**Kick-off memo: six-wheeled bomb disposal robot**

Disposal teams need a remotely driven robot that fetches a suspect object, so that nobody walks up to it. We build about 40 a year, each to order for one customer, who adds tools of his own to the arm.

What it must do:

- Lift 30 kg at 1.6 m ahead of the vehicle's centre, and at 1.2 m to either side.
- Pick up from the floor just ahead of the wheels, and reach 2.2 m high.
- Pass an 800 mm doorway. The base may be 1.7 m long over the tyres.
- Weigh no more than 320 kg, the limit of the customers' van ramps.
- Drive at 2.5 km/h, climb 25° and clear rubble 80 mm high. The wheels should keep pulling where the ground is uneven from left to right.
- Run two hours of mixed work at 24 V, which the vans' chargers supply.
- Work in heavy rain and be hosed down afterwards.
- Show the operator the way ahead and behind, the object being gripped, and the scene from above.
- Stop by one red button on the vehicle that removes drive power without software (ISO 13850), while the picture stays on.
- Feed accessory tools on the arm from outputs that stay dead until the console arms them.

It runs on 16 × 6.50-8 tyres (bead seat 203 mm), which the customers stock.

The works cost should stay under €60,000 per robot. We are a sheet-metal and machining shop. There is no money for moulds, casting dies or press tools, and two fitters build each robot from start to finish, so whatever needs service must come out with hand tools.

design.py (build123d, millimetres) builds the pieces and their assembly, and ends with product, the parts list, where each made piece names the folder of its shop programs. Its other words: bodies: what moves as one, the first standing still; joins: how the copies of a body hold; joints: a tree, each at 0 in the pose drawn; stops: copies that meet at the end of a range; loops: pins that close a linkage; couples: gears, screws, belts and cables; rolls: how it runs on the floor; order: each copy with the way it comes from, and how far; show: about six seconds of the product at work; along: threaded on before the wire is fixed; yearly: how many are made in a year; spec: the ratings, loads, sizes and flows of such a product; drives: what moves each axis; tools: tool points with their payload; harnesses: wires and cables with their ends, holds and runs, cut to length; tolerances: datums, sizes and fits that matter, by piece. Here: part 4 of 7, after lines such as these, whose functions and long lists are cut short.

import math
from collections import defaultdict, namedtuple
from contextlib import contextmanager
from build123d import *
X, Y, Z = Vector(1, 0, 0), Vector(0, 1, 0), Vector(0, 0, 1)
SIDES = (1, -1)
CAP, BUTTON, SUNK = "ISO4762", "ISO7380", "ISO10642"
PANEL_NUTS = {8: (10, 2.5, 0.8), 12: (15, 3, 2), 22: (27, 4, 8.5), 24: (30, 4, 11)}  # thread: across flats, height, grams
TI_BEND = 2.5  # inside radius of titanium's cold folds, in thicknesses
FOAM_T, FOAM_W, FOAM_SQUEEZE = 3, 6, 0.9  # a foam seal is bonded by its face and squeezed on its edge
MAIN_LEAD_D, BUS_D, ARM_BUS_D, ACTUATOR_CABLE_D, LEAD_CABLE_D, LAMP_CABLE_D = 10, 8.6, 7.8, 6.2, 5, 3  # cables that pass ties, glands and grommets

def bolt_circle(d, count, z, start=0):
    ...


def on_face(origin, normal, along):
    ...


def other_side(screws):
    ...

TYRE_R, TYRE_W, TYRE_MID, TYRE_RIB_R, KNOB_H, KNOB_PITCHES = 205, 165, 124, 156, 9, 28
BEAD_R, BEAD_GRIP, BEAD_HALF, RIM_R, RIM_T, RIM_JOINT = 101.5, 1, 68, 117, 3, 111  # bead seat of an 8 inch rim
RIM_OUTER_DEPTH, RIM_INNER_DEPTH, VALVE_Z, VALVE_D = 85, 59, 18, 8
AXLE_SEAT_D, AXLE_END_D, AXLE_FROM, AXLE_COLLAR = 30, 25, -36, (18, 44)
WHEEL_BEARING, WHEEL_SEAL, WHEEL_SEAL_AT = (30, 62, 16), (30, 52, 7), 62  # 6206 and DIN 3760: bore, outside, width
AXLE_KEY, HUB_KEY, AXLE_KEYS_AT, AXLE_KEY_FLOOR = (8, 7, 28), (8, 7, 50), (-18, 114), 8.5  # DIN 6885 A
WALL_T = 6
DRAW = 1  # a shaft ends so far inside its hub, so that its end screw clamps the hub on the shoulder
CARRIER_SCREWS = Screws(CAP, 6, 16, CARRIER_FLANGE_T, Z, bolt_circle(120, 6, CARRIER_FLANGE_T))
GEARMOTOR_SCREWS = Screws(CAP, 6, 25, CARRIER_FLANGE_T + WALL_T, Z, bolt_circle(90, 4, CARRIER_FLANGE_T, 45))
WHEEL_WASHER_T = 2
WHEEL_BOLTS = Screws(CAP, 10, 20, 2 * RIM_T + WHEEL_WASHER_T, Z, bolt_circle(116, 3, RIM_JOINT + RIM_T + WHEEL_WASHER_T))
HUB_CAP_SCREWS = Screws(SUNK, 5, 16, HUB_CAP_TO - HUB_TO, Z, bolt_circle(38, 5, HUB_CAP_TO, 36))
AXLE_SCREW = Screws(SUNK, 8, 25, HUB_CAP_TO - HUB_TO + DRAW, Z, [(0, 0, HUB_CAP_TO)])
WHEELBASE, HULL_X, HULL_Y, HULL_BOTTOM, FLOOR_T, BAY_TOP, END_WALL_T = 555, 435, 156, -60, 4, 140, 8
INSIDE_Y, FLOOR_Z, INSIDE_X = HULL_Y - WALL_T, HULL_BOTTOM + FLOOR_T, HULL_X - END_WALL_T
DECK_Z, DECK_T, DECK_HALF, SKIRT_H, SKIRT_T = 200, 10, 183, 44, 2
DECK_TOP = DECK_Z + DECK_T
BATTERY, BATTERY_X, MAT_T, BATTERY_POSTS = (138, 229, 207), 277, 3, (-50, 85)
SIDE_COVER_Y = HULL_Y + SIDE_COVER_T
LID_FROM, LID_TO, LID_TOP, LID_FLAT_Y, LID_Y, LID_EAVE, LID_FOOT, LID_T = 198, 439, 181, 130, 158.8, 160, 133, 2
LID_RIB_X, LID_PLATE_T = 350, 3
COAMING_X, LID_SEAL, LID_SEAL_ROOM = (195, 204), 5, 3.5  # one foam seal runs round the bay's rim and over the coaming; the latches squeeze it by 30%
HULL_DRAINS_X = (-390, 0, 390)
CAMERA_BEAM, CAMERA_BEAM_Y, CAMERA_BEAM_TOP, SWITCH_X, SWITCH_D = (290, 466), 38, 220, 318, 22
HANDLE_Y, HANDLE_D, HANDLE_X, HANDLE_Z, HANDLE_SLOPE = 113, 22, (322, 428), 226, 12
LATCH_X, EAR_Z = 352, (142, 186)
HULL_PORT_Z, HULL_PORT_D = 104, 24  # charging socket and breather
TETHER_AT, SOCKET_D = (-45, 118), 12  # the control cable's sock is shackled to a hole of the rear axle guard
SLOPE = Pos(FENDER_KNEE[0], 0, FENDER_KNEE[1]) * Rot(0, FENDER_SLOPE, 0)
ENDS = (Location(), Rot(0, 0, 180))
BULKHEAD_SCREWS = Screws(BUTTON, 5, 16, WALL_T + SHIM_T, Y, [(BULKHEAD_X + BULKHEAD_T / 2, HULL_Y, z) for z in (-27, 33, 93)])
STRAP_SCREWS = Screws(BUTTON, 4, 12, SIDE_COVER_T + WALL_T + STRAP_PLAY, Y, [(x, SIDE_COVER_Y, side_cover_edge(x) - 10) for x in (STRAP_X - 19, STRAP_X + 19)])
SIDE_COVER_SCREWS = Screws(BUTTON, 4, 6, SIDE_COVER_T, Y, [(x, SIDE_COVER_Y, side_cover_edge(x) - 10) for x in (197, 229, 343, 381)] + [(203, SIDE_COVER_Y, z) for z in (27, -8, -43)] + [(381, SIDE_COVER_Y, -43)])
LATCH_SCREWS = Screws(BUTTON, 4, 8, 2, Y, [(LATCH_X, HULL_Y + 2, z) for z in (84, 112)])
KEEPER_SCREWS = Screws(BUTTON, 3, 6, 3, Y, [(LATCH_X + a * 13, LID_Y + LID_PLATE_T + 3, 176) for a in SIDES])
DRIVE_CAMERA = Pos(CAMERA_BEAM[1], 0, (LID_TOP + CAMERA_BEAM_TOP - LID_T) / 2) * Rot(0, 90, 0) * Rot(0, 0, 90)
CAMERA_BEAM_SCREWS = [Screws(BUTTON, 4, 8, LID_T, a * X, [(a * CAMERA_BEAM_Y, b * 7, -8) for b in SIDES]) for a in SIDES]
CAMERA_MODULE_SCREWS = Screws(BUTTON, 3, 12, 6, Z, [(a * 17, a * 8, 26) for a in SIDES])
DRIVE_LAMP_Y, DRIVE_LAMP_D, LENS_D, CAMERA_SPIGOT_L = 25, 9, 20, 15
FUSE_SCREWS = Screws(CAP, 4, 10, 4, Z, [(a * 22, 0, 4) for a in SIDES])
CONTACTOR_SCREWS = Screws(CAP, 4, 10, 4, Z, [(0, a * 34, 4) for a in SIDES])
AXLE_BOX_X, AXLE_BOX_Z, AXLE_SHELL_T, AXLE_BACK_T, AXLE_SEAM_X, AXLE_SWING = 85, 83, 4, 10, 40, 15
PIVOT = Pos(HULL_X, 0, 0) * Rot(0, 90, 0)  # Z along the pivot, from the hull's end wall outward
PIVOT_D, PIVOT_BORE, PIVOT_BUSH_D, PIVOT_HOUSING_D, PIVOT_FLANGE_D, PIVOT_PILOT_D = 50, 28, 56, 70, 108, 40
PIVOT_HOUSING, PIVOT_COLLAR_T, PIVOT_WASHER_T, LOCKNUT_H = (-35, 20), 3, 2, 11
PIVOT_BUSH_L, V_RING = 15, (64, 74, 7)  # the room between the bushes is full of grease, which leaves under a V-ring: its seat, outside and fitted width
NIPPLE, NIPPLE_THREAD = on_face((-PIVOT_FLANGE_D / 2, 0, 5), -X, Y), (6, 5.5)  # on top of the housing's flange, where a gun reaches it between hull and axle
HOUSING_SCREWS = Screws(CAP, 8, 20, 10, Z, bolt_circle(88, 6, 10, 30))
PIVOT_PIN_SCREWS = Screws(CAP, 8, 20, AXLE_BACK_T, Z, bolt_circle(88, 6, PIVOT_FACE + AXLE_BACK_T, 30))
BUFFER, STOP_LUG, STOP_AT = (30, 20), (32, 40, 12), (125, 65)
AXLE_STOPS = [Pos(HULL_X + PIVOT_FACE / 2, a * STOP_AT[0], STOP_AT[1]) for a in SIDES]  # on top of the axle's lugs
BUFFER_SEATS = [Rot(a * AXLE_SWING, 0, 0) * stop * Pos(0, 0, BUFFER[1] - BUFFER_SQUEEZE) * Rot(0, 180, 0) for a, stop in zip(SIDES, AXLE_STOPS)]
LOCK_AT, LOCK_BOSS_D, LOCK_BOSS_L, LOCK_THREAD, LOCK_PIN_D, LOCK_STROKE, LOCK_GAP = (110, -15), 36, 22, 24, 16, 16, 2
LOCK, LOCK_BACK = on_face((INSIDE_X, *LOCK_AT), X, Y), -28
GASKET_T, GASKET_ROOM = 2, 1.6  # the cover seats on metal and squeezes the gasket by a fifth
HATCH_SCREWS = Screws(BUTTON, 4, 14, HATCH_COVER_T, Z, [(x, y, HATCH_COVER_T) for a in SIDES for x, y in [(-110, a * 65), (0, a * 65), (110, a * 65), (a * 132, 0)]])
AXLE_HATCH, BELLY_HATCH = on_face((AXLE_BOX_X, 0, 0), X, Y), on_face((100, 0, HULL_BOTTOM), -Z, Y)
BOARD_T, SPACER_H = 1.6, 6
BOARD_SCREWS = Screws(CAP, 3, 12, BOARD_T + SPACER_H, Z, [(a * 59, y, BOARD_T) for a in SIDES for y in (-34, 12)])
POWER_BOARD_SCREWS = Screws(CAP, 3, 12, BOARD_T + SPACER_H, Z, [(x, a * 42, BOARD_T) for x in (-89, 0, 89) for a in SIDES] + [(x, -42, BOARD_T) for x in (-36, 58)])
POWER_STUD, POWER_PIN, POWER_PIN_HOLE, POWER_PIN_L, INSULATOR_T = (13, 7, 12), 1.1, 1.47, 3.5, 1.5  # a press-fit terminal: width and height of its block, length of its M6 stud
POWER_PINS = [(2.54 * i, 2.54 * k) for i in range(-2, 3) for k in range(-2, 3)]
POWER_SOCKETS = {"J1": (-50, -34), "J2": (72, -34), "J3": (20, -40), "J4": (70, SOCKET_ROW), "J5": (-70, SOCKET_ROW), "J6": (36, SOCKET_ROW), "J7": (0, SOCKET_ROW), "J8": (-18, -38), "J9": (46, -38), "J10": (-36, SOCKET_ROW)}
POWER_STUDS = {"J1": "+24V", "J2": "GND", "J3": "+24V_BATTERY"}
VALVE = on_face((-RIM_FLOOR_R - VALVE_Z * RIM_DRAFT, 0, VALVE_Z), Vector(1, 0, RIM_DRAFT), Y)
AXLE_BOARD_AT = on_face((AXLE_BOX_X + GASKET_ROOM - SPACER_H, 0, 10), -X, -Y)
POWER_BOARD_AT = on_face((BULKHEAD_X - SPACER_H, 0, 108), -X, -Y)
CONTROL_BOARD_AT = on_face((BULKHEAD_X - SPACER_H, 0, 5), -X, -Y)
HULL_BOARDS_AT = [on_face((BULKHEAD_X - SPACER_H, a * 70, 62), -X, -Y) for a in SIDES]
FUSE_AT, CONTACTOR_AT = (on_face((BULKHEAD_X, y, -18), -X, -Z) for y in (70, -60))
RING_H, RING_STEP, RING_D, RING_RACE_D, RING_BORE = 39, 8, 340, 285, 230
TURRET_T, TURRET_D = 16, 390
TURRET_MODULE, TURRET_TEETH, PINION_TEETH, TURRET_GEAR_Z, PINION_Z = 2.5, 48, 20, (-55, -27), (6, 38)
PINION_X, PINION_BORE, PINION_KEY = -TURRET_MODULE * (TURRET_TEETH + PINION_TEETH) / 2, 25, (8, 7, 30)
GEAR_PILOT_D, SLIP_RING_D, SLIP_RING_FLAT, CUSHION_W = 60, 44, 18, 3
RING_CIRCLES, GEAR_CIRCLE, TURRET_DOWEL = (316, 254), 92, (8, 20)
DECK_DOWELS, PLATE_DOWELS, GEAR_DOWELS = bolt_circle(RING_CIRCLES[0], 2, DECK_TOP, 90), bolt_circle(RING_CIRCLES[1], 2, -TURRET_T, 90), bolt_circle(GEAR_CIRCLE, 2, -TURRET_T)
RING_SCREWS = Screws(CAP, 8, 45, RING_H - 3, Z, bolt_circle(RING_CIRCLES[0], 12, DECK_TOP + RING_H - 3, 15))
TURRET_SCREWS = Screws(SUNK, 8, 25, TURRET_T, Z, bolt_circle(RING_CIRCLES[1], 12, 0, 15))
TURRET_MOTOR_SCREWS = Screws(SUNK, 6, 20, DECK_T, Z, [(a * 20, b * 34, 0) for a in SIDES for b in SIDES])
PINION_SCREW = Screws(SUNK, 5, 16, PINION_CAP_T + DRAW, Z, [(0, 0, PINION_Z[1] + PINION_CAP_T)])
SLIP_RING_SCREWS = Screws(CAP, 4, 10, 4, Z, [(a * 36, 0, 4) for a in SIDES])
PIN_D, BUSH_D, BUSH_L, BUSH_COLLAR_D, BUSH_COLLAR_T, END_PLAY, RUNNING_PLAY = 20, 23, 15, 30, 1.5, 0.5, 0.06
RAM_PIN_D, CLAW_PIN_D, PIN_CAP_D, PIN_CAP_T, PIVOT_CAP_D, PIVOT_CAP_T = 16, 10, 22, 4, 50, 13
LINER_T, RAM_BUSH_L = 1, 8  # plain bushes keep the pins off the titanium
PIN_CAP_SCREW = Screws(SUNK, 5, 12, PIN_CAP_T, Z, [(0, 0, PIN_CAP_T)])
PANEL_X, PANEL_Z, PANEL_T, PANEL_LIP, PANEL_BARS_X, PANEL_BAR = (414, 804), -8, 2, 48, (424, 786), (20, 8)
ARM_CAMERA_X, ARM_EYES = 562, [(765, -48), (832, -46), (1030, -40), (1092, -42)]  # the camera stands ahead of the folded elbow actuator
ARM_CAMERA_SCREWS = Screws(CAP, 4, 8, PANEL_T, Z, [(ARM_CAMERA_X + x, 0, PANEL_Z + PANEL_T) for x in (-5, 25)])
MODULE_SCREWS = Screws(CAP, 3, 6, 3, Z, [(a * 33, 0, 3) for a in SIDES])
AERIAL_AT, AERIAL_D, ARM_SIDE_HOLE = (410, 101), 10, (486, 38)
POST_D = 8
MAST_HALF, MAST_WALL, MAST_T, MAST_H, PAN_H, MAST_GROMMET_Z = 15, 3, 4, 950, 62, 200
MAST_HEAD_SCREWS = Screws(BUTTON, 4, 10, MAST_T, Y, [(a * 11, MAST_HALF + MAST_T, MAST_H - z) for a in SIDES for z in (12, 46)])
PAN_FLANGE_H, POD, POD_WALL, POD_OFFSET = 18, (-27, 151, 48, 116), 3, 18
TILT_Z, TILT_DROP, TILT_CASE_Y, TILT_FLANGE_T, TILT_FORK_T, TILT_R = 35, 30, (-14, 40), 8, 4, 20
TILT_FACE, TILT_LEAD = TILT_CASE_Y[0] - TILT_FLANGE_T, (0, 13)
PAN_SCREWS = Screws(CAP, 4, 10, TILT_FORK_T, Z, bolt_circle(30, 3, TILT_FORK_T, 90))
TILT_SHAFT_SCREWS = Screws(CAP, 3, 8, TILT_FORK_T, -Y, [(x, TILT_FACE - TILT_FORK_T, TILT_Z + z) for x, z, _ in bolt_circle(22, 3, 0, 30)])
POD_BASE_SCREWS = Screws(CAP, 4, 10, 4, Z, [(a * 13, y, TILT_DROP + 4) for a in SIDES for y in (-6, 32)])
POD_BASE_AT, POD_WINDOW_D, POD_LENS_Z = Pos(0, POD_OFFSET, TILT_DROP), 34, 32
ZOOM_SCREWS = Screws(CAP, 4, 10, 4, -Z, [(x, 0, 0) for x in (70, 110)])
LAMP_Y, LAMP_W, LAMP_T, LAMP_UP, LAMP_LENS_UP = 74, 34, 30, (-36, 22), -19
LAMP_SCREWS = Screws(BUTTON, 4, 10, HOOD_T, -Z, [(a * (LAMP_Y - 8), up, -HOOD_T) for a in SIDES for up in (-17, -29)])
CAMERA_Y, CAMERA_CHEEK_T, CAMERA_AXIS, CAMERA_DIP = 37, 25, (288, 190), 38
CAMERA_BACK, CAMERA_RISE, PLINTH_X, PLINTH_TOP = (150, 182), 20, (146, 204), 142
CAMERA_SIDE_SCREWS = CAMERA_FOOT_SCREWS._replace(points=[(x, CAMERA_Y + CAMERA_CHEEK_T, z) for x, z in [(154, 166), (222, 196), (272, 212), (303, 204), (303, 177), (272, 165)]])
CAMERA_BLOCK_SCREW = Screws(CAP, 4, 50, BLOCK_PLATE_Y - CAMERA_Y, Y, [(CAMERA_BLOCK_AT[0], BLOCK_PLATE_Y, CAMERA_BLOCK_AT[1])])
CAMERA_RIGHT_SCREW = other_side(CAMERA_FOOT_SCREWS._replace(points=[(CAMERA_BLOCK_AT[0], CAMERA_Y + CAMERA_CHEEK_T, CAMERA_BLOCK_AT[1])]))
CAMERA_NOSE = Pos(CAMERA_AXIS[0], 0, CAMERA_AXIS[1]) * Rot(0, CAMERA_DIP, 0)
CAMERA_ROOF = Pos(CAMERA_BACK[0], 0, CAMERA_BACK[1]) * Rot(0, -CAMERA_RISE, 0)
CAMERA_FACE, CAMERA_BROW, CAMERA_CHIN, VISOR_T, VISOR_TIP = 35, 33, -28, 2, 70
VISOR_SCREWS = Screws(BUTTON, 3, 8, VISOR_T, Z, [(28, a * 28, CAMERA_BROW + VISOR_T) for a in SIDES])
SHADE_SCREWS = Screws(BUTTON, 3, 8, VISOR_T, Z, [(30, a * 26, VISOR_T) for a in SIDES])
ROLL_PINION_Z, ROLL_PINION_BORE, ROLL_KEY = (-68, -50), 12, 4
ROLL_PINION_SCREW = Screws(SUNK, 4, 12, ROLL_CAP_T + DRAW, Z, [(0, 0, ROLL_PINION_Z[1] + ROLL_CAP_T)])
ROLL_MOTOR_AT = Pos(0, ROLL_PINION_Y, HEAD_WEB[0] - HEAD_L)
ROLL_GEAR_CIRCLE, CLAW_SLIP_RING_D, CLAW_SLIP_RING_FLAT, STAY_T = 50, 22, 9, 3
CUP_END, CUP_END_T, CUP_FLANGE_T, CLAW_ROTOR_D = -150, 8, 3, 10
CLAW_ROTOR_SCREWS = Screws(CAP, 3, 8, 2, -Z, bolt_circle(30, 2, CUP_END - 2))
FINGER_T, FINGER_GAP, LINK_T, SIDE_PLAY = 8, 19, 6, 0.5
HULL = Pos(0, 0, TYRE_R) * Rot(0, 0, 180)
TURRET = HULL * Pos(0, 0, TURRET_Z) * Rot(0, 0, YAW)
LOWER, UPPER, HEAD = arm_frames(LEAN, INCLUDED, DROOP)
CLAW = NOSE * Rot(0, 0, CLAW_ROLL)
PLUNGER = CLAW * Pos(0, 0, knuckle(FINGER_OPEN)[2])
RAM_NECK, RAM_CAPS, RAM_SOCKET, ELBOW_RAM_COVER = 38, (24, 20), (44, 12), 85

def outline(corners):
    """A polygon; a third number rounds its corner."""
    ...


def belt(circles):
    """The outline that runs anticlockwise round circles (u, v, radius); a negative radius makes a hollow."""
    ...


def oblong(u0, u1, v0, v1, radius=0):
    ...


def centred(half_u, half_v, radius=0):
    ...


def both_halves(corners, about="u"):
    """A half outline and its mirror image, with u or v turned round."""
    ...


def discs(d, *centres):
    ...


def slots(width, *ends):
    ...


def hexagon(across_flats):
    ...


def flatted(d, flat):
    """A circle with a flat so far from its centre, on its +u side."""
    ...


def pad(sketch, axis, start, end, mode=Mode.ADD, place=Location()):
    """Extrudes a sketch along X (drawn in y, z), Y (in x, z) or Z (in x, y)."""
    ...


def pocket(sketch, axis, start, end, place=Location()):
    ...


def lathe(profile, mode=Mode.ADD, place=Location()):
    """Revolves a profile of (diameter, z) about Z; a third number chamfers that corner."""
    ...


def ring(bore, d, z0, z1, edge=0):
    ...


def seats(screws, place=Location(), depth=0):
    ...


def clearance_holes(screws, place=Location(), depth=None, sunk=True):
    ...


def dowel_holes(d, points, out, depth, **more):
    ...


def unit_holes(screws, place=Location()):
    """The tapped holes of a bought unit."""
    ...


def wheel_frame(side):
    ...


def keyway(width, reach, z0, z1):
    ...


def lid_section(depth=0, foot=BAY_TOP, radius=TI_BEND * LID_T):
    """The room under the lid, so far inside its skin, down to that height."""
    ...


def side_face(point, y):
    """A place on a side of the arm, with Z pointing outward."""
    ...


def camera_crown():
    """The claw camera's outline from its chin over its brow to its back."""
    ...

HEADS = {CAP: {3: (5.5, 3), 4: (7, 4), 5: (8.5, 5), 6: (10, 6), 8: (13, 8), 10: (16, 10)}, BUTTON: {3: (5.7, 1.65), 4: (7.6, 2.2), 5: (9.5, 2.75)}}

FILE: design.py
def make_screw(kind, d, length):
    shank = [(0, -length), (d, -length, min(0.12 * d, 0.6))]
    with BuildPart() as p:
        if kind == SUNK:
            lathe(shank + [(d, -0.62 * d), (2.24 * d, 0), (0, 0)])
            pocket(hexagon(0.6 * d), "Z", -0.44 * d, 0)
        else:
            head, high = HEADS[kind][d]
            crown = [(head, high, 0.1 * d)] if kind == CAP else [(head, 0.15 * high), (0.85 * head, 0.55 * high), (0.5 * head, high)]
            lathe(shank + [(d, 0), (head, 0), *crown, (0, high)])
            pocket(hexagon((0.8 if kind == CAP else 0.6) * d), "Z", 0.45 * high, high)
    return p.part


def plain_ring(inside, d, length):
    with BuildPart() as p:
        ring(inside, d, 0, length)
    return p.part


def bearing_ring(size, outer):
    race = size[0] + 0.32 * (size[1] - size[0])
    return plain_ring(race + 0.2, size[1], size[2]) if outer else plain_ring(size[0], race, size[2])


def parallel_key(size):
    width, high, length = size
    with BuildPart() as p:
        pad(slots(width, ((0, (width - length) / 2), (0, (length - width) / 2))), "X", 0, high)
    return p.part


def make_tyre():
    half, base = TYRE_W / 2, TYRE_R - KNOB_H
    with BuildPart() as knobs:
        for turn, across in ((0, 0), (0.5, 23), (0.5, -23), (0, 44), (0, -44)):
            waist = both_halves([(11, across - 10), (13, across - 4), (8, across), (13, across + 4), (11, across + 10)])
            pad(outline(waist), "X", base - 7, TYRE_R - 0.4 - across ** 2 / 1200, place=Rot(0, 0, turn * 360 / KNOB_PITCHES))
        for a in SIDES:
            for y in (-8.5, 1):
                pad(outline([(188, a * 56), (TYRE_R - 3, a * 56), (TYRE_R - 8, a * 72), (186, a * (half - 1)), (168, a * half), (168, a * 76), (181, a * 68)]), "Y", y, y + 7.5, place=Rot(0, 0, 180 / KNOB_PITCHES))
    with BuildPart() as p:
        outside = both_halves([(BEAD_R - BEAD_GRIP, BEAD_HALF - 5), (BEAD_R + 4, BEAD_HALF), (RIM_R - 3, BEAD_HALF), (136, half - 1, 50), (base, half - 1, 40)], "v")
        inside = both_halves([(BEAD_R - BEAD_GRIP, 14 - BEAD_HALF), (136, 8 - half, 40), (base - 8, 8 - half, 34)], "v")
        revolve(outline(outside + inside).moved(Plane.XZ.location), Axis.Z)
        for a in SIDES:
            revolve(outline([(TYRE_RIB_R - 4, a * (half - 3)), (TYRE_RIB_R - 1, a * half), (TYRE_RIB_R + 1, a * half), (TYRE_RIB_R + 4, a * (half - 3))]).moved(Plane.XZ.location), Axis.Z)
    return p.part.fuse(*[knob.rotate(Axis.Z, 360 * (k + 0.25) / KNOB_PITCHES) for k in range(KNOB_PITCHES) for knob in knobs.solids()])


def make_tyre_valve():
    with BuildPart() as p:
        lathe([(0, -RIM_T - 2), (VALVE_D, -RIM_T - 2, 0.5), (VALVE_D, 0.4), (14, 0.4), (9, 10), (9, 22, 2), (0, 22)])
        pad(discs(8, (0, 16)), "Y", 0, 26)
    return p.part


def make_wheel_gearmotor():
    with BuildPart() as p:  # gearbox, motor, then brake and encoder
        lathe([(0, -150), (60, -150, 2), (60, -126), (80, -126, 2), (80, -64), (104, -64, 3), (104, -WALL_T), (61.9, -WALL_T), (61.9, 2, 0.5), (54, 2), (54, -WALL_T), (40.1, -WALL_T), (40.1, -42), (0, -42)])
        unit_holes(GEARMOTOR_SCREWS)
    return p.part


def make_wheel_gear_output():
    with BuildPart() as p:
        ring(AXLE_END_D, 40, -41.9, -2, 0.5)
        keyway(AXLE_KEY[0], AXLE_KEY_FLOOR + AXLE_KEY[1] + 0.3, -42, -2)
    return p.part


def make_locknut():
    with BuildPart() as p:
        lathe([(PIVOT_D, 0), (70, 0, 0.5), (70, LOCKNUT_H, 2), (PIVOT_D, LOCKNUT_H)])
        for k in range(4):
            pocket(oblong(32.5, 36, -3, 3), "Z", 0, LOCKNUT_H, Rot(0, 0, 90 * k))
    return p.part


def make_pivot_seal():
    """It is stretched onto the housing's nose, and its lip runs on the pin's flange."""
    seat, d, width = V_RING
    inside, lip = seat - 1.5, width + 0.2
    with BuildPart() as p:
        lathe([(inside, 0), (d, 0), (d, 3.3), (seat + 4, 4), (d, lip - 0.9), (d - 1, lip), (seat + 2, 5.2), (inside, 5.2)])
    return p.part


def make_grease_nipple():
    d, length = NIPPLE_THREAD
    with BuildPart() as p:
        lathe([(0, -length), (d, -length, 0.6), (d, 0), (0, 0)])
        pad(hexagon(9), "Z", 0, 11)
        lathe([(0, 0), (5, 0), (5, 10), (6.5, 11), (6.5, 12.5), (4.5, 14), (0, 14)], place=Pos(0, 0, 7) * Rot(0, 0, 60) * Rot(45, 0, 0))
    return p.part


def make_buffer():
    with BuildPart() as p:
        lathe([(0, -STOP_LUG[2]), (8, -STOP_LUG[2], 0.6), (8, 0), (BUFFER[0], 0), (*BUFFER, 2), (0, BUFFER[1])])
    return p.part


def make_axle_lock():
    chamber = LOCK_BACK + 10
    with BuildPart() as p:
        pad(hexagon(30), "Z", -10, 0)
        lathe([(0, LOCK_BACK), (22, LOCK_BACK, 1), (22, 0), (LOCK_THREAD, 0), (LOCK_THREAD, LOCK_BOSS_L, 0.8), (0, LOCK_BOSS_L)])
        pocket(discs(LOCK_PIN_D + 0.06), "Z", chamber, LOCK_BOSS_L)
        pocket(discs(8.1), "Z", LOCK_BACK, chamber)
    return p.part


def make_axle_lock_pin():
    heel, tip = LOCK_BACK + 10 + LOCK_STROKE, LOCK_BOSS_L + LOCK_STROKE
    with BuildPart() as p:
        lathe([(0, LOCK_BACK - 22), (33, LOCK_BACK - 22, 3), (33, LOCK_BACK - 13, 2), (20, LOCK_BACK - 9), (20, LOCK_BACK), (8, LOCK_BACK), (8, heel), (LOCK_PIN_D, heel), (LOCK_PIN_D, tip, 1.5), (0, tip)])
    return p.part


def studs(points, z, d):
    """Terminal studs on their seats."""
    pad(discs(2 * d + 3, *points), "Z", z, z + 3)
    pad(discs(d, *points), "Z", z, z + 12)


def make_battery():
    with BuildPart() as p:
        pad(centred(BATTERY[0] / 2, BATTERY[1] / 2, 6), "Z", 0, BATTERY[2])
        studs([(BATTERY_POSTS[0], a * BATTERY_POSTS[1]) for a in SIDES], BATTERY[2], 6)
    return p.part


def make_power_stud():
    width, high, length = POWER_STUD
    with BuildPart() as p:
        pad(centred(width / 2, width / 2), "Z", 0, high)
        lathe([(0, high), (6, high), (6, high + length, 0.6), (0, high + length)])
        with Locations(*POWER_PINS):
            Box(POWER_PIN, POWER_PIN, POWER_PIN_L, align=(Align.CENTER, Align.CENTER, Align.MAX))  # the pins' corners bite into the plating of the holes
    return p.part


def make_main_fuse():
    with BuildPart() as p:
        pad(centred(28, 10, 4), "Z", 0, FUSE_SCREWS.grip)
        pad(centred(15, 36, 4), "Z", 0, 20)
        pad(centred(8, 10, 2), "Z", 20, 30)
        studs([(0, a * 25) for a in SIDES], 20, 6)
        clearance_holes(FUSE_SCREWS)
    return p.part


def make_contactor():
    with BuildPart() as p:
        pad(centred(10, 40, 6), "Z", 0, CONTACTOR_SCREWS.grip)
        lathe([(0, 0), (54, 0), (54, 58, 2), (0, 58)])
        studs([(0, a * 14) for a in SIDES], 58, 6)
        clearance_holes(CONTACTOR_SCREWS)
    return p.part


def panel_part(d, behind, front):
    """A round part whose threaded stem passes through a panel, with the panel's face at z = 0."""
    with BuildPart() as p:
        lathe([(0, -behind), (d, -behind, 0.5), (d, 0), *front, (0, front[-1][1])])
    return p.part


def hex_nut(d, flats, high):
    with BuildPart() as p:
        pad(hexagon(flats), "Z", 0, high)
        pocket(discs(d), "Z", 0, high)
    return p.part


def panel_nut(d):
    return hex_nut(d, PANEL_NUTS[d][0], -PANEL_NUTS[d][1])


def make_stop_button():
    return panel_part(SWITCH_D, 28, [(26, 0), (26, 8), (18, 8), (18, 12), (32, 12), (32, 20, 4)])


def make_key_switch():
    return panel_part(SWITCH_D, 27, [(29, 0), (29, 5, 1.5), (16, 5), (16, 8, 1)])


def make_charging_socket():
    return panel_part(HULL_PORT_D, 22, [(32, 0), (32, 3), (27, 3), (27, 14, 2)])


def make_breather():
    return panel_part(HULL_PORT_D, 14, [(30, 0), (30, 7, 2)])


def make_terminal_post():
    return panel_part(POST_D, 9, [(14, 0), (14, 5, 1), (9, 5), (9, 7), (13, 7), (11, 22, 2)])


def make_turret_camera():
    return panel_part(16, 34, [(38, 0), (38, 16, 2), (26, 16), (22, 12)])


def make_aerial():
    return panel_part(AERIAL_D, 10, [(18, 0), (18, 8, 1), (12, 8), (12, 34), (8, 38), (8, 52), (12, 58), (12, 76, 3)])


def capped_stub():
    return panel_part(SOCKET_D, 10, [(18, 0), (18, 4, 1), (13, 4), (13, 10), (16, 10), (16, 24, 2)])


def make_vent_plug():
    return panel_part(SOCKET_D, 8, [(17, 0), (17, 6, 1.5)])


def make_drain_plug():
    return panel_part(SOCKET_D, FLOOR_T, [(17, 0), (17, 5, 1.5)])


def make_mast_socket():
    return panel_part(SOCKET_D, 10, [(18, 0), (18, 4, 1), (13, 4), (13, 12, 0.5)])


def cable_gland(cable):
    with BuildPart() as p:
        lathe([(0, -8), (16, -8, 0.6), (16, 0), (15, 0), (15, 5.5), (20, 5.5), (20, 16), (13, 20), (0, 20)])
        pad(hexagon(19), "Z", 0, 3.5)
        pocket(discs(cable + 0.4), "Z", -8, 20)  # its seal closes on the cable; it is drawn open
    return p.part


def grommet(hole, wall, cable):
    """Its lip closes on the cable; it is drawn just clear"""
    with BuildPart() as p:
        lathe([(hole - 2, -wall), (hole, -wall, 0.4), (hole, 0), (hole + 4, 0), (hole + 4, 2, 0.8), (cable + 0.4, 2), (cable + 0.4, 1), (hole - 3, -0.5)])
    return p.part


def bung(hole, length):
    with BuildPart() as p:
        lathe([(0, -length), (hole, -length, 0.5), (hole, 0), (hole + 3, 0), (hole + 3, 1.5, 0.7), (0, 1.5)])
    return p.part


def make_tie_mount():
    with BuildPart() as p:
        pad(centred(9.5, 9.5, 2), "Z", 0, 2)
        pad(outline(both_halves([(6, 2), (5, 6)]) + both_halves([(3, 2), (3, 4)])[::-1]), "Y", -3, 3)
    return p.part


def make_rain_strip():
    with BuildPart() as p:  # pressed against the fender's edge
        pad(oblong(0, 6, 0, 5), "Y", 2 - LID_FLAT_Y, LID_FLAT_Y - 2)
    return p.part


def make_lid_seal():
    """Four lengths of strip, bonded at the corners. Its round back, which leads the lid on, is drawn square"""
    x1, y0, bend = COAMING_X[1] + 1, INSIDE_Y + 0.5, (TI_BEND + 1) * LID_T  # it follows the outside of the coaming's folds
    with BuildPart() as p:
        pad(outline(lid_section(LID_SEAL_ROOM - LID_SEAL, radius=bend + LID_SEAL) + lid_section(LID_SEAL_ROOM, radius=bend)[::-1]), "X", x1 - LID_SEAL, x1)
        pad(outline(both_halves([(INSIDE_X + LID_SEAL, y0 + LID_SEAL), (COAMING_X[1], y0 + LID_SEAL), (COAMING_X[1], y0), (INSIDE_X, y0)], "v")), "Z", BAY_TOP, BAY_TOP + LID_SEAL)
    return p.part


def make_toggle_latch():
    with BuildPart() as p:
        pad(oblong(LATCH_X - 11, LATCH_X + 11, 70, 128, 6), "Y", HULL_Y, HULL_Y + 2)
        for a in SIDES:
            pad(outline([(HULL_Y + 2, 76), (HULL_Y + 12, 66, 3), (HULL_Y + 19, 100, 10), (HULL_Y + 19, 174, 3), (HULL_Y + 12, 174, 3), (HULL_Y + 12, 132, 3), (HULL_Y + 2, 122)]), "X", LATCH_X + a * 6, LATCH_X + a * 10)
        for z0, z1 in ((92, 104), (124, 150), (168, 172)):
            pad(oblong(HULL_Y + 12, HULL_Y + 17, z0, z1), "X", LATCH_X - 6, LATCH_X + 6)
        clearance_holes(LATCH_SCREWS)
    return p.part


def make_latch_keeper():
    y = LID_Y + LID_PLATE_T
    with BuildPart() as p:
        pad(oblong(LATCH_X - 20, LATCH_X + 20, 162, 183, 5), "Y", y, y + KEEPER_SCREWS.grip)
        pad(oblong(LATCH_X - 5.8, LATCH_X + 5.8, 163, 168), "Y", y, HULL_Y + 19)
        clearance_holes(KEEPER_SCREWS)
    return p.part


def make_drive_camera():
    with BuildPart() as p:
        pad(centred(30, 12, 7), "Z", -2, 20)
        lathe([(0, 20), (LENS_D - 0.4, 20), (LENS_D - 0.4, 28, 1), (14, 28), (11, 26), (0, 26)])
        pad(discs(DRIVE_LAMP_D - 0.4, *[(a * DRIVE_LAMP_Y, 0) for a in SIDES]), "Z", 20, 27)
        unit_holes(CAMERA_MODULE_SCREWS)
    return p.part


def make_slewing_outer_ring():
    with BuildPart() as p:
        lathe([(RING_RACE_D + 0.2, 0), (RING_D, 0, 1), (RING_D, RING_SCREWS.grip, 1), (298, RING_SCREWS.grip), (298, RING_H), (RING_RACE_D + 0.2, RING_H)])
        clearance_holes(RING_SCREWS, Pos(0, 0, -DECK_TOP))
        dowel_holes(TURRET_DOWEL[0], [(x, y, 0) for x, y, _ in DECK_DOWELS], -Z, TURRET_DOWEL[1] / 2 + 2)
    return p.part


def make_slewing_inner_ring():
    with BuildPart() as p:
        ring(RING_BORE, RING_RACE_D, -TURRET_T - RING_H, -TURRET_T, 1)
        unit_holes(TURRET_SCREWS)
        dowel_holes(TURRET_DOWEL[0], PLATE_DOWELS, Z, TURRET_DOWEL[1] / 2 + 2)
    return p.part


def make_turret_gearmotor():
    with BuildPart() as p:
        pad(centred(42, 46, 10), "Z", -DECK_T - 72, -DECK_T)
        pad(discs(36), "Z", -DECK_T, -2)
        pad(discs(70, (-7, -DECK_T - 37)), "Y", -128, -40)
        pocket(discs(30.1), "Z", -60, 0)
        unit_holes(TURRET_MOTOR_SCREWS)
    return p.part


def make_turret_motor_shaft():
    key, tip = parallel_key(PINION_KEY), PINION_Z[1] - DRAW
    with BuildPart() as p:
        lathe([(0, -59.9), (30, -59.9), (30, PINION_Z[0]), (PINION_BORE - 0.04, PINION_Z[0]), (PINION_BORE - 0.04, tip, 0.4), (0, tip)])
        add(key.moved(Pos(PINION_BORE / 2 - 4, 0, (PINION_Z[0] + tip) / 2)))
        unit_holes(PINION_SCREW)
    return p.part


def make_turret_slip_ring():
    with BuildPart() as p:
        pad(flatted(SLIP_RING_D, SLIP_RING_FLAT), "Z", -96, -4)
        pocket(discs(24.1), "Z", -80, 0)
        pocket(discs(30.1), "Z", -80, -20)
    return p.part


def make_turret_slip_rotor():
    with BuildPart() as p:
        lathe([(0, -79.9), (30, -79.9), (30, -20.1), (24, -20.1), (24, 8, 1), (0, 8)])
        pad(slots(24, ((-33, 0), (33, 0))), "Z", 0, SLIP_RING_SCREWS.grip)
        clearance_holes(SLIP_RING_SCREWS)
    return p.part


def actuator_case(unit, eye_half, front_cap=RAM_CAPS[1]):
    half = unit.width / 2
    seams, corners = (RAM_NECK + RAM_CAPS[0], unit.body - front_cap), [(a * (half - 8), b * (half - 8)) for a in SIDES for b in SIDES]
    with BuildPart() as p:
        pad(centred(half, half, 7), "X", RAM_NECK, unit.body)
        for x in seams:
            pocket(centred(half + 1, half + 1) - centred(half - 1, half - 1, 6), "X", x - 0.5, x + 0.5)
        for turn in range(0, 360, 90):
            for y in (-half / 3, half / 3):
                pocket(oblong(y - 2.5, y + 2.5, half - 2.5, half + 1), "X", seams[0] + 2, seams[1] - 2, Rot(turn, 0, 0))
        pad(belt([(0, 0, 15), (RAM_NECK, 0, 18)]), "Y", -eye_half, eye_half)
        pad(discs(unit.rod + 10), "X", unit.body, unit.body + 8)
        pad(discs(unit.rod + 6), "X", unit.body, unit.guide)
        for face, out in ((RAM_NECK, -3), (unit.body, 3)):
            pad(discs(9, *corners), "X", face, face + out)
            pocket(discs(4, *corners), "X", face + out / 3, face + out)
        pad(oblong(unit.body - RAM_SOCKET[0], unit.body - 24, -9, 9, 3), "Y", half, half + RAM_SOCKET[1] + 9)  # angled socket
        pocket(discs(unit.rod + 0.1), "X", RAM_NECK + 10, unit.guide)
        pocket(discs(RAM_PIN_D), "Y", -half, half)
    return p.part


def actuator_rod(unit, length, fork_half, lock_nut=0):
    with BuildPart() as p:
        pad(discs(unit.rod), "X", -length, -46)
        pad(hexagon(17).rotate(Axis.Z, 30), "X", -46, -10)
        if lock_nut:
            pad(discs(lock_nut - 1), "X", -46, -18)
            pad(hexagon(lock_nut).rotate(Axis.Z, 30), "X", -53, -46)
        pad(discs(28), "Y", SIDE_PLAY - fork_half, fork_half - SIDE_PLAY)
        pocket(discs(RAM_PIN_D), "Y", -fork_half, fork_half)
    return p.part


def make_module():
    with BuildPart() as p:
        pad(centred(38, 10, 3), "Z", 0, MODULE_SCREWS.grip)
        pad(centred(28, 17, 3), "Z", 0, 16)
        clearance_holes(MODULE_SCREWS)
    return p.part


def make_arm_camera():
    with BuildPart() as p:
        lathe([(0, -42), (50, -42, 11), (50, 36, 6), (22, 36), (22, 52, 1), (16, 52), (13, 49), (0, 49)], place=Pos(ARM_CAMERA_X, 0, PANEL_Z - 26) * Rot(0, 90, 0))
        pad(oblong(ARM_CAMERA_X - 34, ARM_CAMERA_X + 31, -11, 11, 3), "Z", PANEL_Z - 12, PANEL_Z)
        pad(oblong(ARM_CAMERA_X, ARM_CAMERA_X + 120, -7, 7, 3), "Z", PANEL_Z - 5, PANEL_Z)
        lathe([(0, 70), (14, 70, 2), (14, 108), (18, 112), (18, 125, 1), (0, 125)], place=Pos(ARM_CAMERA_X, 0, PANEL_Z - 10) * Rot(0, 90, 0))  # lamp
        unit_holes(ARM_CAMERA_SCREWS)
    return p.part


def make_pan_drive():
    with BuildPart() as p:
        pad(centred(22, MAST_HALF, 3), "Z", MAST_H - PAN_H, MAST_H + 8)
        pocket(discs(20.1), "Z", MAST_H - 4, MAST_H + 8)
        for screws in (MAST_HEAD_SCREWS, other_side(MAST_HEAD_SCREWS)):
            unit_holes(screws)
    return p.part


def make_pan_flange():
    with BuildPart() as p:
        lathe([(0, -PAN_FLANGE_H - 3.9), (20, -PAN_FLANGE_H - 3.9), (20, -9.5), (42, -9.5, 1), (42, 0), (0, 0)])
        unit_holes(PAN_SCREWS)
    return p.part


def make_tilt_drive():
    with BuildPart() as p:
        pad(outline(both_halves([(TILT_R, -TILT_R, TILT_R - 1), (TILT_R, TILT_DROP)])), "Y", *TILT_CASE_Y)
        pocket(discs(20.1), "Y", TILT_CASE_Y[0], TILT_CASE_Y[0] + 24)
        unit_holes(POD_BASE_SCREWS)
    return p.part


def make_tilt_shaft():
    with BuildPart() as p:
        lathe([(0, 0), (30, 0), (30, TILT_FLANGE_T - 0.1), (20, TILT_FLANGE_T - 0.1), (20, TILT_FLANGE_T + 23.9), (0, TILT_FLANGE_T + 23.9)], place=on_face((0, TILT_FACE, TILT_Z), Y, X))
        unit_holes(TILT_SHAFT_SCREWS)
    return p.part


def make_zoom_camera():
    with BuildPart() as p:
        pad(oblong(56, POD[1] - 10, -24, 24, 3), "Z", 4, 58)
        pad(discs(34, (0, POD_LENS_Z)), "X", POD[1] - 10, POD[1] - POD_WALL - 0.5)
        unit_holes(ZOOM_SCREWS)
    return p.part


LAMP_HOLES = [(LAMP_SCREWS._replace(points=[point for point in LAMP_SCREWS.points if a * point[0] > 0]), Pos(-a * LAMP_Y, 0, 0)) for a in SIDES]


def make_head_lamp():
    with BuildPart() as p:
        pad(oblong(-LAMP_W / 2, LAMP_W / 2, *LAMP_UP, 2), "Z", 0, LAMP_T)
        lathe([(0, 0), (20, 0), (20, 7, 1), (7, 7), (7, 20, 1), (0, 20)], place=on_face((0, LAMP_UP[1], LAMP_T / 2), Y, X))
        for screws, place in LAMP_HOLES:
            unit_holes(screws, place)
        pocket(discs(28, (0, LAMP_LENS_UP)), "Z", LAMP_T - 3, LAMP_T)
        pad(oblong(2 - LAMP_W / 2, LAMP_W / 2 - 2, -3, -1), "Z", LAMP_T, LAMP_T + 6)  # brow
        pad(discs(6, (-9, 12), (9, 12)), "Z", LAMP_T, LAMP_T + 1.5)  # screws of its cover
    return p.part


def make_lamp_lens():
    return panel_part(28, 3, [(30, 0), (30, 3, 1), (22, 3), (12, 0)])


def make_claw_camera():
    with BuildPart() as p:
        pad(outline(camera_crown() + [(128, 150, 3), (138, PLINTH_TOP + 1), (278, PLINTH_TOP + 1)]), "Y", -CAMERA_Y, CAMERA_Y)
        lathe([(0, 0), (44, 0), (44, 16, 1.5), (34, 16), (28, 12), (0, 12)], place=CAMERA_NOSE * Pos(CAMERA_FACE, 0, 2) * Rot(0, 90, 0))
        pocket(oblong(104, 106, -2, 1), "Y", -CAMERA_Y, CAMERA_Y, CAMERA_ROOF)  # seam of its case
        for screws, place in CLAW_CAMERA_HOLES:
            unit_holes(screws, place)
    return p.part


CLAW_CAMERA_HOLES = [(CAMERA_SIDE_SCREWS, Location()), (other_side(CAMERA_SIDE_SCREWS), Location()), (CAMERA_BLOCK_SCREW, Location()), (CAMERA_RIGHT_SCREW, Location()),
                     (VISOR_SCREWS, CAMERA_NOSE), (SHADE_SCREWS, CAMERA_ROOF)]


def planetary_case(d, length, pilot, shaft, screws, place=Location()):
    with BuildPart() as p:
        lathe([(0, -length), (d - 4, -length, 1), (d - 4, -0.45 * length), (d, -0.45 * length, 1), (d, 0), (pilot - 0.05, 0), (pilot - 0.05, 2, 0.3), (shaft + 0.1, 2), (shaft + 0.1, -20), (0, -20)])
        unit_holes(screws, place)
    return p.part


def make_roll_motor_shaft():
    """The pinion slides by hand onto its keyed end, 12 h7."""
    root, z0, z1, seat = ROLL_MOTOR_AT.position.Z - 19.9, ROLL_PINION_Z[0], ROLL_PINION_Z[1] - DRAW, ROLL_PINION_BORE - 0.02
    with BuildPart() as p:
        lathe([(0, root), (15, root), (15, z0), (seat, z0), (seat, z1, 0.5), (0, z1)])
        pad(slots(ROLL_KEY, ((0, z0 + 2.5), (0, z1 - 2.5))), "X", 3.5, 3.5 + ROLL_KEY)
        unit_holes(ROLL_PINION_SCREW)
    return p.part


def make_grip_motor_shaft():
    with BuildPart() as p:
        pad(discs(5.96), "Z", -19.9, 8)
        pad(flatted(5.96, 2.5), "Z", 8, 20)
    return p.part


def make_set_screw():
    with BuildPart() as p:
        lathe([(0, -6), (5, -6, 0.6), (5, 0), (0, 0)])
        pocket(hexagon(2.5), "Z", -2.3, 0)
    return p.part


def make_thumb_screw():
    with BuildPart() as p:
        lathe([(0, -ZOOM_SCREWS.length), (ZOOM_SCREWS.d, -ZOOM_SCREWS.length, 0.5), (ZOOM_SCREWS.d, 0), (8, 0), (8, 6), (16, 6, 0.4), (16, 9.5, 0.4), (0, 9.5)])
        pocket(discs(1, *[point[:2] for point in bolt_circle(16.2, 24, 0)]), "Z", 6, 9.5)
    return p.part


def make_stop_screw():
    with BuildPart() as p:
        lathe([(0, -12), (6, -12, 0.6), (6, 0), (13.6, 0), (13.6, 1.2), (10, 1.2), (6, 3.3), (0, 3.3)])
        pocket(hexagon(4), "Z", 1.2, 3.3)
    return p.part


def dowel(d, length):
    with BuildPart() as p:
        lathe([(0, 0), (d, 0, 0.4), (d, length, 0.4), (0, length)])
    return p.part


def plain_bush(d, length):
    """Steel-backed, ISO 3547."""
    return plain_ring(d, d + 2 * LINER_T + 0.04, length)


def make_arm_bush():
    """Steel-backed and flanged, ISO 3547; its PTFE lining needs no grease."""
    d = BUSH_D + 0.04
    with BuildPart() as p:
        lathe([(PIN_D, -BUSH_L, 0.3), (d, -BUSH_L, 0.6), (d, 0), (BUSH_COLLAR_D, 0), (BUSH_COLLAR_D, BUSH_COLLAR_T), (PIN_D, BUSH_COLLAR_T, 0.7)])
    return p.part

def make_circlip():
    with BuildPart() as p:
        ring(14.3, 19, 0, 1)
        pocket(oblong(0, 10, -1, 1), "Z", 0, 1)
    return p.part


def make_claw_slip_ring():
    with BuildPart() as p:
        pad(flatted(CLAW_SLIP_RING_D, CLAW_SLIP_RING_FLAT), "Z", -36, -CLAW_ROTOR_SCREWS.grip - 1)
        pocket(discs(CLAW_ROTOR_D + 0.1), "Z", -30, 0)
        pocket(discs(14.1), "Z", -30, -8)
    return p.part


def make_claw_slip_rotor():
    """Its spigot slides into the cup and its flange is screwed on, so that no force passes through the capsule."""
    spigot = CLAW_ROTOR_D - 0.1
    with BuildPart() as p:
        lathe([(0, -29.9), (14, -29.9), (14, -8.1), (spigot, -8.1), (spigot, CUP_END_T, 0.5), (0, CUP_END_T)])
        pad(slots(16, ((-11, 0), (11, 0))), "Z", -CLAW_ROTOR_SCREWS.grip, 0)
        clearance_holes(CLAW_ROTOR_SCREWS, Pos(0, 0, -CUP_END))
    return p.part


# ======== Putting it together: every copy gets its place, its body and its step of the order

PLACES, BODIES, JOINS, ORDER, HOLDS = defaultdict(list), defaultdict(list), [], [], {}
BENCHES = [ORDER]


def point_in(frame, *point):
    return [round(v, 3) for v in (frame * Pos(*point)).position]


def way_in(frame, way):
    return [round(v, 6) for v in (frame * Pos(Vector(way))).position - frame.position]


def approach(frame, way, travel):
    if isinstance(way, list):
        return {"path": [way_in(frame, move) for move in way]}
    return {"from": way_in(frame, Vector(way).normalized()), "travel": travel}


def step(names, frame, way, travel):
    BENCHES[-1].append({"put": names, **(approach(frame, way, travel) if BENCHES[-1] else {})})


@contextmanager
def bench(name, frame, way, travel=0):
    """What is put inside is built aside, and then brought in as one."""
    BENCHES.append([])
    yield
    steps = BENCHES.pop()
    BENCHES[-1].append({"group": name, "steps": steps})
    step(["@" + name], frame, way, travel)


class Link:
    """A body, and a frame in which its pieces are placed."""

    def __init__(self, body, frame):
        self.body, self.frame = body, frame

    def __mul__(self, place):
        return Link(self.body, self.frame * place)

    def copy(self, piece, place=Location()):
        PLACES[piece].append(self.frame * place)
        BODIES[self.body].append(f"{piece}-{len(PLACES[piece])}")
        return BODIES[self.body][-1]

    def put(self, piece, way=Z, travel=60, place=Location(), together=(), **joins):
        name = self.copy(piece, place)
        step([name, *together], self.frame, way, travel)
        JOINS.extend([name, other, kind] for kind, others in joins.items() for other in ([others] if isinstance(others, str) else others))
        return name

    def fasten(self, *sets, then=None):
        # Every screw goes in with thread locker, which also seals the holes that pass through a wall; it is not drawn
        for screws in sets:
            names = [self.copy(screw_name(*screws[:3]), seat.location) for seat in seats(screws)]
            step(names, self.frame, [screws.out * (screws.length + 4), *then] if then else screws.out, screws.length + 4)

    def fasten_both_sides(self, *sets):
        self.fasten(*sets, *map(other_side, sets))

    def spacers(self, screws):
        step([self.copy("Board spacer", Pos(x, y, -SPACER_H)) for x, y, _ in screws.points], self.frame, Z, 20)

    def board(self, piece, then=None):
        self.spacers(BOARD_SCREWS)
        self.put(piece, travel=30)
        self.fasten(BOARD_SCREWS, then=then)

    def tie(self, key, carrier, point, normal, along, d=ARM_BUS_D, then=()):
        """A bonded mount for a cable tie round a loom of that diameter."""
        seat = on_face(point, normal, along)
        mount = self.put("Tie mount", [normal * 12, *then], place=seat, glue=carrier)
        HOLDS[key] = {"tie": mount, "at": point_in(self.frame * seat, 0, 0, 6.2 + d / 2), "along": way_in(self.frame * seat, X)}

    def gland(self, key, point, normal, then=()):
        seat = on_face(point, normal, Y)
        gland = self.put("Bus gland" if "bus" in key else "Cable gland", [normal * 20, *then], place=seat)
        HOLDS[key] = {"by": gland, "at": point_in(self.frame * seat, 0, 0, 6), "along": way_in(self.frame * seat, Z)}

    def panel(self, piece, place, d, wall, stem, then=(), travel=30):
        """A part in a hole of a wall, with its nut behind."""
        out = Vector(way_in(place, Z))
        self.put(piece, out, travel, place)
        self.put(f"Panel nut M{d}", [-out * (stem - wall + 1), *then], place=place * Pos(0, 0, -wall))

    def dowels(self, piece, size, points, out, carrier):
        """Dowels pressed half-way into a face."""
        for point in points:
            self.put(piece, out, 30, Plane(point, z_dir=out).location * Pos(0, 0, -size[1] / 2), press=carrier)

    def ram_bush(self, point, y, side, carrier):
        """The bush of an actuator's pin, pressed in from that side down to y."""
        self.put("Ram bush", side * Y, 10, on_face((point[0], y, point[1]), side * Y, X), press=carrier)

    def claw_bushes(self, point, half, carrier):
        """A bush from each side, flush with the eye. The claw's pins float, so every eye on them is bushed."""
        for side in SIDES:
            self.put("Finger bush", side * Y, 12, side_face(point, side * (half - FINGER_T)), press=carrier)

    def pin(self, piece, half):
        """A pin along Z, with a brass cap screwed to each end."""
        name = self.put(piece, travel=2 * half + 10)
        for turn in (0, 180):
            end = self * (Rot(turn, 0, 0) * Pos(0, 0, half))
            end.put("Pin cap", travel=12)
            end.fasten(PIN_CAP_SCREW)
        return name


SCREW_SIZES = {}


def screw_name(kind, d, length):
    name = {CAP: "Cap screw", BUTTON: "Button screw", SUNK: "Countersunk screw"}[kind] + f" M{d}x{length}"
    SCREW_SIZES[name] = (kind, d, length)
    return name


hull, turret, lower, upper = Link("hull", HULL), Link("turret", TURRET), Link("lower arm", LOWER), Link("upper arm", UPPER)
head, claw, plunger = Link("head", HEAD), Link("claw", CLAW), Link("plunger", PLUNGER)
END_NAMES, SIDE_NAMES = dict(zip(("front", "rear"), ENDS)), dict(zip(("left", "right"), SIDES))
AXLES = {"middle": hull, **{end: Link(end + " axle", HULL * turn * Pos(WHEELBASE, 0, 0)) for end, turn in END_NAMES.items()}}
WHEELS = {}  # name: the axle's link in the wheel's frame
LOCK_SET = {"front": 0, "rear": -LOCK_STROKE}  # set for driving: the front axle keeps the hull upright and the rear one follows the ground
ALONG_Y = Rot(-90, 0, 0)


def fit_cartridges(end):
    for side in SIDES:
        name = f"{end} {'left' if (side > 0) != (end == 'rear') else 'right'} wheel"
        fixed = WHEELS[name] = AXLES[end] * (wheel_frame(side) * Rot(0, 0, 60 * side))
        turning = Link(name, fixed.frame)
        with bench(name + " drive", fixed.frame, Z, 200):
            carrier = fixed.put("Bearing carrier")
            with bench(name + " axle", fixed.frame, -Z, 180):
                axle = turning.put("Stub axle")
                for z, way in ((AXLE_COLLAR[0] - WHEEL_BEARING[2], -Z), (AXLE_COLLAR[1], Z)):
                    turning.put("Wheel bearing inner ring", way, 130, Pos(0, 0, z), [fixed.copy("Wheel bearing outer ring", Pos(0, 0, z))], press=axle)
                    if way == -Z:
                        fixed.put("Bearing sleeve", Z, 150)
                turning.put("Axle key", X, 30, Pos(AXLE_KEY_FLOOR, 0, AXLE_KEYS_AT[0]))
            fixed.put("Wheel seal", Z, 100, Pos(0, 0, WHEEL_SEAL_AT), press=carrier)
            fixed.put("Wheel gearmotor", -Z, together=[turning.copy("Wheel gear output")])
            fixed.fasten(GEARMOTOR_SCREWS)
        fixed.fasten(CARRIER_SCREWS)


def fit_wheels():
    for name, fixed in WHEELS.items():
        wheel = Link(name, fixed.frame)
        wheel.put("Hub key", X, 20, Pos(AXLE_KEY_FLOOR, 0, AXLE_KEYS_AT[1]))
        wheel.put("Hub", travel=100)
        with bench(name, wheel.frame, Z, 180):
            outer = wheel * Pos(0, 0, RIM_JOINT + RIM_T)
            rim = outer.put("Outer rim")
            inner = wheel.put("Inner rim", -Z, 100, Pos(0, 0, RIM_JOINT - RIM_T) * Rot(180, 0, 0), weld=rim)  # one seam all round the well carries the tyre's pressure
            (outer * VALVE).put("Tyre valve", travel=20, press=rim)  # it belongs to the inner tube, and comes through the rim from within
            wheel.put("Tyre", -Z, 160, Pos(0, 0, TYRE_MID), press=[rim, inner])  # its beads are levered over the lip by way of the rim's well
        step([wheel.copy("Wheel washer", Pos(x, y, z - WHEEL_WASHER_T)) for x, y, z in WHEEL_BOLTS.points], wheel.frame, Z, 100)
        wheel.fasten(WHEEL_BOLTS)
        wheel.put("Hub cap")
        wheel.fasten(HUB_CAP_SCREWS, AXLE_SCREW)


def weld_hull():
    floor = hull.put("Hull floor")
    for turn in ENDS:
        hull.put("Battery frame", place=turn * Pos(BATTERY_X, 0, FLOOR_Z), weld=floor)
    sides = [(hull * turn).put("Hull side", Y, weld=floor) for turn in ENDS]
    for turn in ENDS:
        wall = (hull * turn).put("End wall", X, weld=[floor, *sides])
        (hull * turn * LOCK).put("Lock boss", weld=wall)
        for seat in BUFFER_SEATS:
            (hull * turn).put("Stop lug", X, place=seat, weld=wall)
        (hull * turn).put("Deck beam", weld=sides)
        rail = (hull * turn * SLOPE).put("Fender rail", weld=sides)
        web = (hull * turn).put("Coaming web", X, weld=[rail, *sides])
        (hull * turn).put("Bay coaming", X, weld=[web, *sides])
    for x in HULL_DRAINS_X:
        (hull * on_face((x, 0, HULL_BOTTOM), -Z, X)).put("Drain plug", travel=20)
    for (end, turn), (left, right) in zip(END_NAMES.items(), (sides, sides[::-1])):
        half = hull * turn
        half.tie(end + " lid 1", left, (214, INSIDE_Y, 128), -Y, X, 4)
        half.tie(end + " lid 2", left, (340, INSIDE_Y, 100), -Y, X, 4)
        half.tie(end + " axle 1", right, (214, -INSIDE_Y, 128), Y, X, BUS_D)
        half.tie(end + " axle 2", right, (335, -INSIDE_Y, 50), Y, Vector(1, 0, -1), BUS_D)
    for key, x, z in (("link 1", 70, 166), ("link 2", -70, 166), ("rear axle 0", 30, 128), ("turret drive bus", 0, 100), ("drive feed", 0, 76)):
        hull.tie(key, sides[0], (x, INSIDE_Y, z), -Y, X, MAIN_LEAD_D)
    for key, x, z, along in (("middle bus", 0, 96, X), ("logic feed", 0, 72, X), ("rear lid 0", 40, 120, X), ("battery plus", -110, 40, Z), ("battery minus", 105, 122, Z)):
        hull.tie(key, sides[1], (x, -INSIDE_Y, z), Y, along)


def fit_hatch(name, seat, board=None):
    with bench(name, seat.frame, Z, 100):
        cover = seat.put("Hatch cover")
        seat.put("Hatch gasket", -Z, 20, Pos(0, 0, GASKET_ROOM - GASKET_T), glue=cover)
        if board:
            board.board("Wheel board")
    seat.fasten(HATCH_SCREWS)


def fit_axle_module(end):
    axle, half = AXLES[end], hull * END_NAMES[end]
    housing, pin = half * PIVOT, Link(axle.body, half.frame * PIVOT)
    with bench(end + " pivot housing", housing.frame, Z, 60):
        body = housing.put("Pivot housing")
        (housing * NIPPLE).put("Grease nipple", travel=20)
        housing.put("Pivot bush", Z, 40, Pos(0, 0, PIVOT_HOUSING[1]) * Rot(0, 0, 90), press=body)  # the grooves lie at the side, away from the weight
        housing.put("Pivot bush", -Z, 40, Pos(0, 0, PIVOT_HOUSING[0]) * Rot(180, 0, 90), press=body)
    housing.fasten(HOUSING_SCREWS)  # the flanges of housing and pin are bedded in sealant, which is not drawn
    housing.put("Pivot seal", Z, 20, Pos(0, 0, PIVOT_HOUSING[1] + PIVOT_COLLAR_T - V_RING[2]), press=body)
    for seat in BUFFER_SEATS:
        (half * seat).put("Buffer", travel=20)
    lock_pin = Link(end + " lock pin", half.frame * LOCK * Pos(0, 0, LOCK_SET[end]))
    (half * LOCK).put("Axle lock", -Z, 45, together=[lock_pin.copy("Axle lock pin")])
    (half * on_face((HULL_X, *TETHER_AT), X, Y)).put("Vent plug" if end == "front" else "Tether socket", travel=20)
    half.panel("Breather" if end == "front" else "Charging socket", on_face((HULL_X, 0, HULL_PORT_Z), X, Y), HULL_PORT_D, END_WALL_T, 22, [Z * 200])
    with bench(end + " axle module", axle.frame, X, 120):
        shell = axle.put("Axle shell")
        floor = axle.put("Axle floor", -Z, weld=shell)
        back = axle.put("Axle back", -X, weld=[shell, floor])
        for side in SIDES:
            axle.put("Axle guard", side * Y, place=Pos(0, (side - 1) * (HULL_Y + INSIDE_Y) / 2, 0), weld=[shell, floor, back])
        on_back = Link(axle.body, half.frame)
        for piece, place in (("Lock socket", LOCK), *[("Stop lug", stop) for stop in AXLE_STOPS]):
            on_back.put(piece, -X, place=place, weld=back)
        pin.put("Pivot pin", -Z, 30)
        pin.fasten(PIVOT_PIN_SCREWS)
        axle.tie(end + " axle 3", shell, (14, 85, AXLE_BOX_Z - AXLE_SHELL_T), -Z, -Y, BUS_D, then=[-Z * 50, X * 150])
        fit_cartridges(end)
    washer_z = PIVOT_HOUSING[0] - PIVOT_COLLAR_T - PIVOT_WASHER_T - 0.1
    pin.put("Thrust washer", -Z, 30, Pos(0, 0, washer_z))
    pin.put("Locknut", -Z, 30, Pos(0, 0, washer_z - LOCKNUT_H))
    fit_hatch(end + " axle cover", axle * AXLE_HATCH, axle * AXLE_BOARD_AT)


def fit_power_board(seat, wall):
    seat.put("Board insulator", glue=wall)
    seat.spacers(POWER_BOARD_SCREWS)
    with bench("power board", seat.frame, Z, 30):
        board = seat.put("Power board")
        for ref in POWER_STUDS:
            seat.put("Power stud", travel=20, place=Pos(*POWER_SOCKETS[ref], BOARD_T), press=board)
    seat.fasten(POWER_BOARD_SCREWS)


def fit_hull_electrics():
    for end, turn in END_NAMES.items():
        half = hull * turn
        with bench(end + " bulkhead", half.frame, [Z * 10, X * 100, Z * 280]):
            wall = half.put(end.capitalize() + " bulkhead")
            if end == "front":
                fit_power_board(half * POWER_BOARD_AT, wall)
                (half * CONTROL_BOARD_AT).board("Control board")
            else:
                for piece, place in zip(("Wheel board", "Drive board"), HULL_BOARDS_AT):
                    (half * place).board(piece)
                for piece, place, screws in (("Main fuse", FUSE_AT, FUSE_SCREWS), ("Contactor", CONTACTOR_AT, CONTACTOR_SCREWS)):
                    (half * place).put(piece)
                    (half * place).fasten(screws)
        shims = [seat.location for screws in (BULKHEAD_SCREWS, other_side(BULKHEAD_SCREWS)) for seat in seats(screws, depth=screws.grip)]
        step([half.copy("Shim ring", place) for place in shims], half.frame, [X * 70, Z * 300], 0)
        half.fasten_both_sides(BULKHEAD_SCREWS)


def fit_batteries():
    for turn in ENDS:
        half = hull * turn
        for side in SIDES:
            half.put("Side cover", side * Y, place=Pos(0, (side - 1) * (HULL_Y + SIDE_COVER_Y) / 2, 0))
        half.fasten_both_sides(SIDE_COVER_SCREWS)
        half.put("Battery mat", travel=260, place=Pos(BATTERY_X, 0, FLOOR_Z), glue="Hull floor-1")
        half.put("Battery", travel=260, place=Pos(BATTERY_X, 0, FLOOR_Z + MAT_T))
        half.put("Battery strap", travel=160)
        half.fasten_both_sides(STRAP_SCREWS)


def fit_lid(end):
    half = hull * END_NAMES[end]
    latch_sides = [half, half * (Pos(2 * LATCH_X, 0, 0) * Rot(0, 0, 180))]
    number = 1 + list(END_NAMES).index(end)
    half.put("Lid seal", [Z * 1, X * 24, Z * 70, X * 260], glue=["Hull side-1", "Hull side-2", f"End wall-{number}", f"Bay coaming-{number}"])
    with bench(end + " lid", half.frame, [X * 24, Z * 70, X * 260]):
        lid = half.put("Battery lid")
        walls = [half.put(piece, -Z, weld=lid) for piece in ("Lid end", "Lid rib")]
        half.put("Lid frame", -Z, weld=[lid, *walls])
        beam = half.put("Camera beam", weld=lid)
        half.put("Beam end", weld=[lid, beam])
        for side in SIDES:
            posts = [half.put("Tall handle post", place=Pos(HANDLE_X[0] - LID_PLATE_T, side * HANDLE_Y, LID_TOP), weld=lid),
                     half.put("Short handle post", place=Pos(HANDLE_X[1], side * HANDLE_Y, LID_TOP), weld=lid)]
            half.put("Handle", place=Pos(HANDLE_X[0], side * HANDLE_Y, HANDLE_Z) * Rot(0, HANDLE_SLOPE, 0), weld=posts)
        for side in latch_sides:
            side.put("Latch ear", Y, weld=lid)
        for side in latch_sides:
            side.put("Latch keeper", Y)
            side.fasten(KEEPER_SCREWS)
        half.put("Rain strip", place=Pos(LID_FROM - 1, 0, LID_TOP), glue=lid)
        switch = half * Pos(SWITCH_X, 0, CAMERA_BEAM_TOP)
        if end == "front":
            switch.put("Stop legend")
            switch.panel("Stop button", Pos(0, 0, 1), SWITCH_D, LID_T + 1, 28, [-Z * 60], 60)
        else:
            switch.panel("Key switch", Location(), SWITCH_D, LID_T, 27, [-Z * 60], 60)
        camera = half * DRIVE_CAMERA
        with bench(end + " camera", camera.frame, Z, 40):
            housing = camera.put("Drive camera housing")
            camera.put("Drive camera", -Z)
            camera.fasten(CAMERA_MODULE_SCREWS)
            camera.put("Camera gasket", -Z, 20, Pos(0, 0, -CAMERA_SPIGOT_L - FOAM_T), glue=housing)
        camera.fasten(*CAMERA_BEAM_SCREWS)
    for side in latch_sides:
        side.put("Toggle latch", Y, 30)
        side.fasten(LATCH_SCREWS)
